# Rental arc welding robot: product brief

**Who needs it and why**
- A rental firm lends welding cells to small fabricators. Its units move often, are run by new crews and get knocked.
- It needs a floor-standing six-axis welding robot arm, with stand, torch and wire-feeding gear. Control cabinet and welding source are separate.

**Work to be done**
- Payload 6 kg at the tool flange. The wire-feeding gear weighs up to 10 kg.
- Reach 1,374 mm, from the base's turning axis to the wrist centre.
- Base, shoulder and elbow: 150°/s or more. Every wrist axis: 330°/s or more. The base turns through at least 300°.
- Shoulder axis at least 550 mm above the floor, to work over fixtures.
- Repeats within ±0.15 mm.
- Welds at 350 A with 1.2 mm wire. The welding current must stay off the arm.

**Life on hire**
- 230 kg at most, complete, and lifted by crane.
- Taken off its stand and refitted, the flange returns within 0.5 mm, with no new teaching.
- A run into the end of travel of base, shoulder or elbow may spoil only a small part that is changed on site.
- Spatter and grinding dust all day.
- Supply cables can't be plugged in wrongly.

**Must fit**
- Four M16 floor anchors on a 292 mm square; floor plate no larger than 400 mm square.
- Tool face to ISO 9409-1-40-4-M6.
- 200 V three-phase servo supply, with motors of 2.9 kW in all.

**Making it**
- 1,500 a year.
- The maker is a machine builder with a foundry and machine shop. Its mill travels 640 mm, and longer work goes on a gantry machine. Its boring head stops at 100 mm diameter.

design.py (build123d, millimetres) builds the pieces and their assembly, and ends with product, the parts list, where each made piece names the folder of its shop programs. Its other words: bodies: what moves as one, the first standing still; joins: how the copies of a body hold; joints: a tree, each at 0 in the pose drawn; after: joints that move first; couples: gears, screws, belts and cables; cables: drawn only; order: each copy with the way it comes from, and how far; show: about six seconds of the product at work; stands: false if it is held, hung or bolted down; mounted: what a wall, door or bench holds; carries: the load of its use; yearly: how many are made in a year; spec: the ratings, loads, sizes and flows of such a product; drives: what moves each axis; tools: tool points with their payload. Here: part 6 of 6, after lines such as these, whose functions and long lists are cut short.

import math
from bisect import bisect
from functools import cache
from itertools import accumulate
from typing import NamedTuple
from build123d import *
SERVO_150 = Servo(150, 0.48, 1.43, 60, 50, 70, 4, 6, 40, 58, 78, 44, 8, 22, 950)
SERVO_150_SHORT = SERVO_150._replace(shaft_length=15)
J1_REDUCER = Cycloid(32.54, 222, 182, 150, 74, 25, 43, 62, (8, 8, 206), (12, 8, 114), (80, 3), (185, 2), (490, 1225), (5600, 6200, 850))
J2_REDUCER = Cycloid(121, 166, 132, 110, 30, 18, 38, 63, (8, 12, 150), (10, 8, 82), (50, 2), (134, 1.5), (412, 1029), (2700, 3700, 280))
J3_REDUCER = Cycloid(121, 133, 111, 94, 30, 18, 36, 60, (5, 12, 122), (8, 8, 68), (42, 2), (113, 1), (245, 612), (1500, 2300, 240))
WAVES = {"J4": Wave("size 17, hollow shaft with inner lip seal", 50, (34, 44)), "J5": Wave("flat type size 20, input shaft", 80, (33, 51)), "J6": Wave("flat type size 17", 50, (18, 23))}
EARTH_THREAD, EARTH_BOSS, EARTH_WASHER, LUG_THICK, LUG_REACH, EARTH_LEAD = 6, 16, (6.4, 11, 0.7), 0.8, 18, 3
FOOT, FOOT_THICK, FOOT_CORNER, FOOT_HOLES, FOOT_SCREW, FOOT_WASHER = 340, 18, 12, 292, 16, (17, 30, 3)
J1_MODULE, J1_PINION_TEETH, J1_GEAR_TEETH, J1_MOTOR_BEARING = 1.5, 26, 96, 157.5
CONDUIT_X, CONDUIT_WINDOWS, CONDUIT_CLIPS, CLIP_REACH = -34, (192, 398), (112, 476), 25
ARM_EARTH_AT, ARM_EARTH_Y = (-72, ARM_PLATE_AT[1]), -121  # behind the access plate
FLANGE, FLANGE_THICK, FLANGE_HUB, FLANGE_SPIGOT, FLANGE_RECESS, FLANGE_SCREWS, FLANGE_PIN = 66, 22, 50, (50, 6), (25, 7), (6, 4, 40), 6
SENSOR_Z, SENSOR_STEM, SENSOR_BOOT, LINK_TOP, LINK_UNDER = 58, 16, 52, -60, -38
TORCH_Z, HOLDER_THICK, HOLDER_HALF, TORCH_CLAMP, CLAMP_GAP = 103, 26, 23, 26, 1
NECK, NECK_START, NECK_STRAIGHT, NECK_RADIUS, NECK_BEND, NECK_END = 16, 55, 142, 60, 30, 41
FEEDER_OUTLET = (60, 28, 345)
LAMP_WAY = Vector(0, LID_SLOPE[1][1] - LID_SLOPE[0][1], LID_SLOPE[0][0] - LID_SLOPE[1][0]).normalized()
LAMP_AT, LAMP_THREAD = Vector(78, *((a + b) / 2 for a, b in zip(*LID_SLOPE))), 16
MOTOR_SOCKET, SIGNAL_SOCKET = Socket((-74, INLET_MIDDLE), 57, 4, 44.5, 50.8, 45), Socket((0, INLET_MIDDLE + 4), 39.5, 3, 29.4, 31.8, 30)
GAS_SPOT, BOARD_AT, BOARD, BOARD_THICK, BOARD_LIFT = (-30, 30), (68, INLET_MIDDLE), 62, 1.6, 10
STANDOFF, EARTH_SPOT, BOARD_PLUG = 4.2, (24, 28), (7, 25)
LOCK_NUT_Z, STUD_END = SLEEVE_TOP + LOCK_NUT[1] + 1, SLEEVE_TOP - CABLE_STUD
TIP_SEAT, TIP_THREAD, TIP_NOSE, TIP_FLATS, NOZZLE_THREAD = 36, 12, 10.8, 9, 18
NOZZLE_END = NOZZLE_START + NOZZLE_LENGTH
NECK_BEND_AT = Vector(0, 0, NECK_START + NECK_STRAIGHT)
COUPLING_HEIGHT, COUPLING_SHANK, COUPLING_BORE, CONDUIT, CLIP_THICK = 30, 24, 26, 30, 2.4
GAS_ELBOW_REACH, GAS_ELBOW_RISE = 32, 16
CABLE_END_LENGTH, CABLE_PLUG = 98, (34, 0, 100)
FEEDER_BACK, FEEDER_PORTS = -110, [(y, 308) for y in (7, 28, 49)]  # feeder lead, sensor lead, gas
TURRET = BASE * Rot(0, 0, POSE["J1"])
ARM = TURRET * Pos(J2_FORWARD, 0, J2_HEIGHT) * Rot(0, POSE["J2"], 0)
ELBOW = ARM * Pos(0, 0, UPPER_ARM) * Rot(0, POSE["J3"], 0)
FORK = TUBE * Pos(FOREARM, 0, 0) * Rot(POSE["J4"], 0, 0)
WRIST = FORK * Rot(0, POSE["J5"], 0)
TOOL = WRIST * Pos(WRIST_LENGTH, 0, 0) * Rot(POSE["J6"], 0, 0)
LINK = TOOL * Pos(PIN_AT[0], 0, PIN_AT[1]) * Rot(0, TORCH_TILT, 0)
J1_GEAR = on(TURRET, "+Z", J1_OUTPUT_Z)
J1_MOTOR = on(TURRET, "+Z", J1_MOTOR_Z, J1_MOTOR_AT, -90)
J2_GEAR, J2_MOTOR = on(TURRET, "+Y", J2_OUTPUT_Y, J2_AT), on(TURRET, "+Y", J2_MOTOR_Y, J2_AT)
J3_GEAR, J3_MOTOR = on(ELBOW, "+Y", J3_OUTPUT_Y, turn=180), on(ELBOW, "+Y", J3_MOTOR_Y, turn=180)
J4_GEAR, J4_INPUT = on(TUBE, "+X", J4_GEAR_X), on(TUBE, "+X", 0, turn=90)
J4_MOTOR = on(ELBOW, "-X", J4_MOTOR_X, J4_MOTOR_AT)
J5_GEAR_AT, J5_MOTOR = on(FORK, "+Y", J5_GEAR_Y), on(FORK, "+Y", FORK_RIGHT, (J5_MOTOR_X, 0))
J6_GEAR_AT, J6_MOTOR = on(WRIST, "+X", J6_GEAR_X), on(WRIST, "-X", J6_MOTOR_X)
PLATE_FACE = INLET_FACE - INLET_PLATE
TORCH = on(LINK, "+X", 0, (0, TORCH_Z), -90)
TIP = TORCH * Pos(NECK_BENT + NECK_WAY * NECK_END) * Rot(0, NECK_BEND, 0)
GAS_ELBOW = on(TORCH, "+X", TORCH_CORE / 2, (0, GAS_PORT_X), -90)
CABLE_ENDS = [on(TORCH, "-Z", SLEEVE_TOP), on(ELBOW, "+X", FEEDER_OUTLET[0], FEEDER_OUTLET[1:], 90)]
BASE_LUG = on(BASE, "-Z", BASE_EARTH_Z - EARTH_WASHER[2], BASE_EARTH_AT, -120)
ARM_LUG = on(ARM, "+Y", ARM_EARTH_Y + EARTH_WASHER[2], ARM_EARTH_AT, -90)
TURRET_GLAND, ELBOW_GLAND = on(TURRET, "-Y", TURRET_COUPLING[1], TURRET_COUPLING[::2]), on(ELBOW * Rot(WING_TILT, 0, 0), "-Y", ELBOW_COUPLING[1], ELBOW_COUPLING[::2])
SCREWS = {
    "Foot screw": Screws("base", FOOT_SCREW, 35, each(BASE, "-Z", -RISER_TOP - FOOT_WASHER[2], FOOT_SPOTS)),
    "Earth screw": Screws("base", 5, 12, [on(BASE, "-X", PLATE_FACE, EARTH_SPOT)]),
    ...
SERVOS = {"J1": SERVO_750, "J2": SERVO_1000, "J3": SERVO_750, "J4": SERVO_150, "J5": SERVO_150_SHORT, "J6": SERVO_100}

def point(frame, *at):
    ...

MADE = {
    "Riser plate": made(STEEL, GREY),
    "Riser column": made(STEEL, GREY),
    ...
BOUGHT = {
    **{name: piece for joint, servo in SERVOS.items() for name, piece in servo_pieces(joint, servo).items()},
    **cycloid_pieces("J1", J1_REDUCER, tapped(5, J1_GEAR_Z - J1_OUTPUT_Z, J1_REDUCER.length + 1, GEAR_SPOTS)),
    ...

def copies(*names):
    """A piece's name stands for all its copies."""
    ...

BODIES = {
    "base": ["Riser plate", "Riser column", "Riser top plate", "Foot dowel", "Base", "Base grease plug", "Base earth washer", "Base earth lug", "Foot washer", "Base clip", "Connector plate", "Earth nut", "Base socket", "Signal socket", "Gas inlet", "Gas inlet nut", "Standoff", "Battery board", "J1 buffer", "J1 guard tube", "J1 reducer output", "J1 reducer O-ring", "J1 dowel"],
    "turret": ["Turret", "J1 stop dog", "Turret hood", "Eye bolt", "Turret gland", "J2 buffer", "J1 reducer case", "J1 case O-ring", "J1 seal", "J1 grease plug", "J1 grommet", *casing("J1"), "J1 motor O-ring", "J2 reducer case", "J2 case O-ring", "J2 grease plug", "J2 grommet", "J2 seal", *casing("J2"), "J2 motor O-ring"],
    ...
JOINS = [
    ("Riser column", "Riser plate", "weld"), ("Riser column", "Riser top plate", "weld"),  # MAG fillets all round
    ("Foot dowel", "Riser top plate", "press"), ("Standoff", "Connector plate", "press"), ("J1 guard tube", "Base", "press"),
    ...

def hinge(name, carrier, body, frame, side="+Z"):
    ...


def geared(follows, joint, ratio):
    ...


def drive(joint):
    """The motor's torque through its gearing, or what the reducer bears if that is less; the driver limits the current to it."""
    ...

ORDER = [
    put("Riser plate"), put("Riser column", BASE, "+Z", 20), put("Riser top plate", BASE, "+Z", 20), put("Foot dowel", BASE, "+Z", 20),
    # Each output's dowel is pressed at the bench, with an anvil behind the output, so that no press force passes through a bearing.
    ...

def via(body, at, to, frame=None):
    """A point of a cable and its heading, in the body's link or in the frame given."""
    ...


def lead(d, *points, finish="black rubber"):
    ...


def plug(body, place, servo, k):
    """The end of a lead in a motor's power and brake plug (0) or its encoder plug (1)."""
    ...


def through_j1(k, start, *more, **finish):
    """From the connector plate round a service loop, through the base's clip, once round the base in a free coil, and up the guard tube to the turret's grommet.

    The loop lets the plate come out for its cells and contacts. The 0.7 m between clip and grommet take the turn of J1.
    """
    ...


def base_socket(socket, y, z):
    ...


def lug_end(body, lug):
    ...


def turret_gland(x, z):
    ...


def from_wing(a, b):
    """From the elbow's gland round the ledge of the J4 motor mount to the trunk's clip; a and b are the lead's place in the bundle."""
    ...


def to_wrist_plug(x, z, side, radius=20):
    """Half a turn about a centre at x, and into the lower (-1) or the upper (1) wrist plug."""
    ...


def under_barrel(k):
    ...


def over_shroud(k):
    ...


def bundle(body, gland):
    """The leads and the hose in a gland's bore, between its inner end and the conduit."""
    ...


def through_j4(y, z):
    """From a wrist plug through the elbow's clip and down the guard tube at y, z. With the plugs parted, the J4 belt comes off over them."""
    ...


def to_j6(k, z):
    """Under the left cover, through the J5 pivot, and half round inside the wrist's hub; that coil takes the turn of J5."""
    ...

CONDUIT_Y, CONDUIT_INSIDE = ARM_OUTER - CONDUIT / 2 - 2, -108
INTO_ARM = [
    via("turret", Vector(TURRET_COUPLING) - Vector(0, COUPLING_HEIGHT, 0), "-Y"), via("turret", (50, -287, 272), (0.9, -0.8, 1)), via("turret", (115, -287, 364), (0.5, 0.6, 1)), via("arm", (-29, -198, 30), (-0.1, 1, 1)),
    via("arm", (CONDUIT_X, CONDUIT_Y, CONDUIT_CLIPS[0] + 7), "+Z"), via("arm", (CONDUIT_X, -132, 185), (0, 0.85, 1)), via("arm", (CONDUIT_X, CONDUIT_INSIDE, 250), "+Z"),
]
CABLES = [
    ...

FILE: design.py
    through_j1(2, base_socket(MOTOR_SOCKET, 6, -9), via("turret", (95, 20, 268), (1, 0.15, 0.25)), *under_barrel(0)),
    through_j1(3, base_socket(SIGNAL_SOCKET, 4, -6), via("turret", (75, 30, 280), (1, 0.1, 0.3)), *under_barrel(1), finish="grey rubber"),
    through_j1(4, base_socket(MOTOR_SOCKET, -8, -1), via("turret", (2, -52, 250), (0.1, -1, 0.1)), turret_gland(-4, -4)),
    through_j1(5, (PLATE_FACE + 14, *GAS_SPOT), via("turret", (17, -55, 246), "-Y"), turret_gland(8, -3), finish="blue rubber"),
    through_j1(6, base_socket(SIGNAL_SOCKET, -6, -6), via("turret", (10, -52, 266), "-Y"), turret_gland(2, 7), finish="grey rubber"),
    through_j1(7, base_socket(SIGNAL_SOCKET, -9, 5), via("turret", (-3, -46, 272), "-Y"), turret_gland(-7.5, 6)),
    lead(3, via("base", base_socket(SIGNAL_SOCKET, 7, 6), "+X"), via("base", (-176, 40, 74), "+Y"), via("base", (PLATE_FACE + BOARD_LIFT + BOARD_THICK + 7, *(a + b for a, b in zip(BOARD_AT, BOARD_PLUG))), "-X"), finish="red rubber"),
    lead(EARTH_LEAD, via("base", base_socket(MOTOR_SOCKET, 14, -12), "+X"), via("base", (-178, -20, 21), "+Y"), via("base", (PLATE_FACE + 12, *EARTH_SPOT), "-X"), finish="green rubber"),
    lead(EARTH_LEAD, via("base", base_socket(MOTOR_SOCKET, 13, 10), "+X"), via("base", (-176, -20, 80), "+Y"), via("base", (-180, 18, 60), (0, 1, -0.6)), via("base", (-160, 60, 54), (1, 0.3, 0)), lug_end("base", BASE_LUG), finish="green rubber"),
    lead(EARTH_LEAD, *INTO_ARM, via("arm", (CONDUIT_X, CONDUIT_INSIDE, 318), "+Z"), via("arm", (CONDUIT_X - 19, -113, 337), "-X"), via("arm", (ARM_EARTH_AT[0], -118, 318), "-Z"), lug_end("arm", ARM_LUG), finish="green rubber"),
    # From the upper clip the conduit hangs free, outside the upper arm's outer face. The loop is 840 long; with bends of R90, J3 needs 530 at most, at the ends of its range.
    lead(
        CONDUIT, *INTO_ARM, via("arm", (CONDUIT_X, CONDUIT_INSIDE, 338), "+Z"),
        via("arm", (CONDUIT_X, -132, 403), (0, -0.85, 1)), via("arm", (CONDUIT_X, CONDUIT_Y, CONDUIT_CLIPS[1] - 7), "+Z"),
        via("arm", (CONDUIT_X, CONDUIT_Y, CONDUIT_CLIPS[1] + 7), "+Z"), via("arm", (-67, -187, 571), (-1, -0.9, 1)), via("arm", (-128, -257, 591), (-0.7, -1, -0.3)), via("arm", (-154, -341, 521), (0.2, -0.65, -1)),
        via("elbow", (5, -367, -156), (1, 0.15, 0.05)), via("elbow", (108, -295, -93), (0.35, 1, 0.95)), via("elbow", (120, -213, -22), (0.2, 1, 0.75)),
        via("elbow", (0, 0, COUPLING_HEIGHT), "-Z", ELBOW_GLAND),
    ),
    bundle("turret", TURRET_GLAND), bundle("elbow", ELBOW_GLAND),
    lead(7, *from_wing(3.5, -3.5), via("elbow", (30, -28, 108), (-1, 0.2, -0.15)), via("elbow", (-8, 6, 102), (-0.1, 1, -0.1)), *over_shroud(0)),
    lead(5, *from_wing(4.5, 2.6), via("elbow", (45, -22, 114), (-1, 0.5, -0.4)), via("elbow", (14, 8, 100), (-0.3, 1, -0.2)), *over_shroud(1), finish="grey rubber"),
    *[lead(4, *from_wing(*at), via("elbow", (24, y, 134), (-1, 0, 0.1)), via("elbow", (5, y, 152), "+Z"), plug("elbow", J4_MOTOR, SERVO_150, k)) for k, (at, y) in enumerate((((-0.3, 0.6), -28), ((1, 5.8), -22)))],
    lead(3, *from_wing(-3, 4.6), via("elbow", (62, -22, 145), (-0.3, 1, 0.1)), via("elbow", (62, 10, 148), (0, 1, 0.3)), via("elbow", (68, 22, 178), (0.3, -0.1, 1)), via("elbow", LAMP_AT - LAMP_WAY * 9, tuple(LAMP_WAY))),
    lead(6, *from_wing(-3.2, -4), *to_wrist_plug(10, 126, -1)),
    lead(5, *from_wing(-5.5, 1.2), *to_wrist_plug(6, 137, 1), finish="grey rubber"),
    *[lead(4, *through_j4(2.4, z), via("fork", (-168, 27, 5 + z), (0.1, 1, 0)), via("fork", (x, 57, z - 3), (1, 0, -0.6)), plug("fork", J5_MOTOR, SERVO_150_SHORT, k)) for k, z, x in ((0, -2.4, -157), (1, 2.4, -150))],
    *[lead(4, *to_j6(k, z)) for k, z in enumerate((-2.4, 2.4))],
    lead(
        14, via("elbow", (4, 12, COUPLING_HEIGHT + 10), (0.1, 1, 0.1), ELBOW_GLAND), via("elbow", (140, -160, 175), (0, 0.1, 1)),
        via("elbow", (150, -130, 272), (0.2, 0.6, 0.7)), via("elbow", (150, -48, 305), (-0.4, 1, 0.1)), via("elbow", (FEEDER_OUTLET[0] + 14, *FEEDER_PORTS[0]), "-X"),
    ),
    # The torch cable, the sensor lead and the gas hose are 1.3 m long or more: 0.8 m for the farthest place of the boot, and the rest to wrap the wrist.
    lead(
        34, via("tool", (0, 0, CABLE_END_LENGTH), "+Z", CABLE_ENDS[0]), via("tool", (240, -488, 1270), (0.45, -0.3, 1), Location()), via("tool", (268, -555, 1440), (-0.1, -0.45, 1), Location()),
        via("elbow", (175, -590, 1715), (-0.85, 0.6, 1), Location()), via("elbow", (0, -385, 1700), (-0.45, 0.9, -1), Location()), via("elbow", (0, 0, CABLE_END_LENGTH), "-Z", CABLE_ENDS[1]), finish="#3d3f44 rubber",
    ),
    lead(
        12, via("tool", (-14, 14, CABLE_END_LENGTH - 4), "+Z", CABLE_ENDS[0]), via("tool", (247, -460, 1300), (-0.1, 0.3, 1), Location()), via("tool", (200, -413, 1383), (-1, 0.7, 0.7), Location()),
        via("elbow", (124, -350, 1440), (-1, 0.8, 0.9), Location()), via("elbow", (-30, -320, 1760), (-0.7, 1, 0.9), Location()), via("elbow", (-90, -150, 1590), (0.2, 0.1, -1), Location()),
        via("elbow", (FEEDER_OUTLET[0] + 14, *FEEDER_PORTS[1]), "-X"), finish="#4b4f55 rubber",
    ),
    lead(
        20, via("tool", (-10, -6, CABLE_END_LENGTH), "+Z", CABLE_ENDS[0]), via("tool", (241, -464, 1325), (0, -0.1, 1), Location()), via("tool", (220, -487, 1437), (-0.3, -0.2, 1), Location()),
        via("elbow", (193, -455, 1790), (-0.1, 1, 0.7), Location()), via("elbow", (125, -210, 1690), (-0.2, 0.4, -1), Location()), via("elbow", (FEEDER_OUTLET[0] + 14, *FEEDER_PORTS[2]), "-X"), finish="#3d3f44 rubber",
    ),
    lead(9, via("tool", (GAS_ELBOW_RISE, 0, GAS_ELBOW_REACH), "+X", GAS_ELBOW), via("tool", (32, 0, 31), (0, 0, 1), CABLE_ENDS[0])),
    lead(
        4, via("tool", (0, 0, SENSOR_Z), "+X", LINK), via("tool", (HOLDER_THICK + 2, 0, SENSOR_Z), "+X", LINK), via("tool", (52, -18, 88), (0, -0.4, 1), LINK), via("tool", (10, -32, 110), "-X", LINK), via("tool", (-170, -26, 104), "-X", LINK),
        via("tool", (-232, -10, 85), (0.1, 0.6, -1), LINK), via("tool", CABLE_PLUG, "-Z", CABLE_ENDS[0]), finish="grey rubber",
    ),
    lead(4, via("tool", (0, 0, STUD_END - 3), "+Z", TORCH), via("tool", NECK_BEND_AT, "+Z", TORCH), via("tool", (0, 0, -NECK_END), "+Z", TIP), via("tool", (0, 0, TIP_SEAT - 8), "+Z", TIP), finish="steel"),  # the torch cable's spiral liner
    lead(1.2, via("tool", (0, 0, TIP_SEAT + 10), "+Z", TIP), via("tool", (0, 0, NOZZLE_END + 12), "+Z", TIP), finish="copper"),  # the welding wire
]

product = {
    "name": "Six-axis arc welding robot",
    "yearly": 1500,
    "pieces": {**{name: {"folder": name.lower().replace(" ", "_"), **piece} for name, piece in MADE.items()}, **BOUGHT},

    "bodies": {body: copies(*names, *(name for name, s in SCREWS.items() if s.body == body)) for body, names in BODIES.items()},
    "joins": [[a, b, kind] for first, second, kind in JOINS for a in copies(first) for b in copies(second)],
    "joints": [
        hinge("J1", "base", "turret", TURRET),
        {**hinge("J2", "turret", "arm", ARM, "+Y"), "after": {"J3": -120}},  # the forearm is raised before the arm leans right down
        hinge("J3", "arm", "elbow", ELBOW, "+Y"),
        hinge("J4", "elbow", "fork", FORK, "+X"),
        hinge("J5", "fork", "wrist", WRIST, "+Y"),
        hinge("J6", "wrist", "tool", TOOL, "+X"),
        hinge("J1 input", "turret", "j1 input", J1_GEAR),
        hinge("J1 rotor", "turret", "j1 rotor", J1_MOTOR),
        hinge("J2 rotor", "turret", "j2 rotor", J2_MOTOR),
        hinge("J3 rotor", "elbow", "j3 rotor", J3_MOTOR),
        hinge("J4 input", "elbow", "j4 input", J4_GEAR),
        hinge("J4 rotor", "elbow", "j4 rotor", J4_MOTOR, "-Z"),
        hinge("J5 input", "fork", "j5 input", J5_GEAR_AT),
        hinge("J5 rotor", "fork", "j5 rotor", J5_MOTOR),
        hinge("J6 rotor", "wrist", "j6 rotor", J6_MOTOR, "-Z"),
    ],
    "couples": [
        geared("J1 input", "J1", -J1_REDUCER.ratio),
        {"follows": "J1 rotor", "drive": "J1 input", "ratio": -J1_GEAR_TEETH / J1_PINION_TEETH, "between": ["J1 pinion-1", "J1 centre gear-1"]},
        geared("J2 rotor", "J2", J2_REDUCER.ratio),
        geared("J3 rotor", "J3", -J3_REDUCER.ratio),
        geared("J4 input", "J4", -WAVES["J4"].ratio),
        {"follows": "J4 rotor", "drive": "J4 input", "between": ["Motor pulley-1", "J4 pulley-1"], "belt": "J4 belt-1"},
        geared("J5 input", "J5", -WAVES["J5"].ratio),
        {"follows": "J5 rotor", "drive": "J5 input", "between": ["Motor pulley-2", "J5 pulley-1"], "belt": "J5 belt-1"},
        geared("J6 rotor", "J6", -WAVES["J6"].ratio),
    ],
    "drives": [drive(joint) for joint in SERVOS],
    "tools": [{"on": "Tool flange-1", "at": point(TOOL, 0, 0, 0), "payload_kg": 6}],
    "carries": [{"on": ["Tool flange-1"], "newtons": 60}, {"on": ["Feeder bracket-1"], "newtons": 100}],
    "cables": CABLES,
    "order": ORDER,
    "show": [
        {"move": {"J1": -88, "J2": 35, "J3": -25, "J5": -25, "J6": 25}, "seconds": 1.2},
        {"move": {"J1": -70, "J2": 62, "J3": -28, "J4": 25, "J5": -60, "J6": 50}, "seconds": 0.8},
        {"move": {"J1": -35, "J2": 66, "J3": -35, "J4": -20, "J5": -56, "J6": 100}, "seconds": 1.8, "steady": True},
        {"move": {"J1": 85, "J2": 40, "J3": -30, "J4": 0, "J5": -35, "J6": 60}, "seconds": 1.2},
        {"move": {"J1": 0, "J2": 0, "J3": 0, "J4": 0, "J5": 0, "J6": 0}, "seconds": 1},
    ],
    "stands": False,
    "mounted": ["Riser plate-1"],
    "spec": {
        "grams": 204000,
        "volts": 200,
        "watts": sum(servo.watts for servo in SERVOS.values()),
        "mates": [["Tool flange-1", f"PCD {FLANGE_SCREWS[2]}"], ["Riser plate-1", f"holes {FOOT_HOLES}"]],
        "flows": [{"of": "shielding gas", "bar": 0.2, "in": point(GAS_ELBOW, 0, 0, 10), "out": point(TIP, 5, 0, NOZZLE_END - 3), "bore": 1.5}],  # the gas runs in the 2 mm gap round the liner, 38 mm2
    },
}
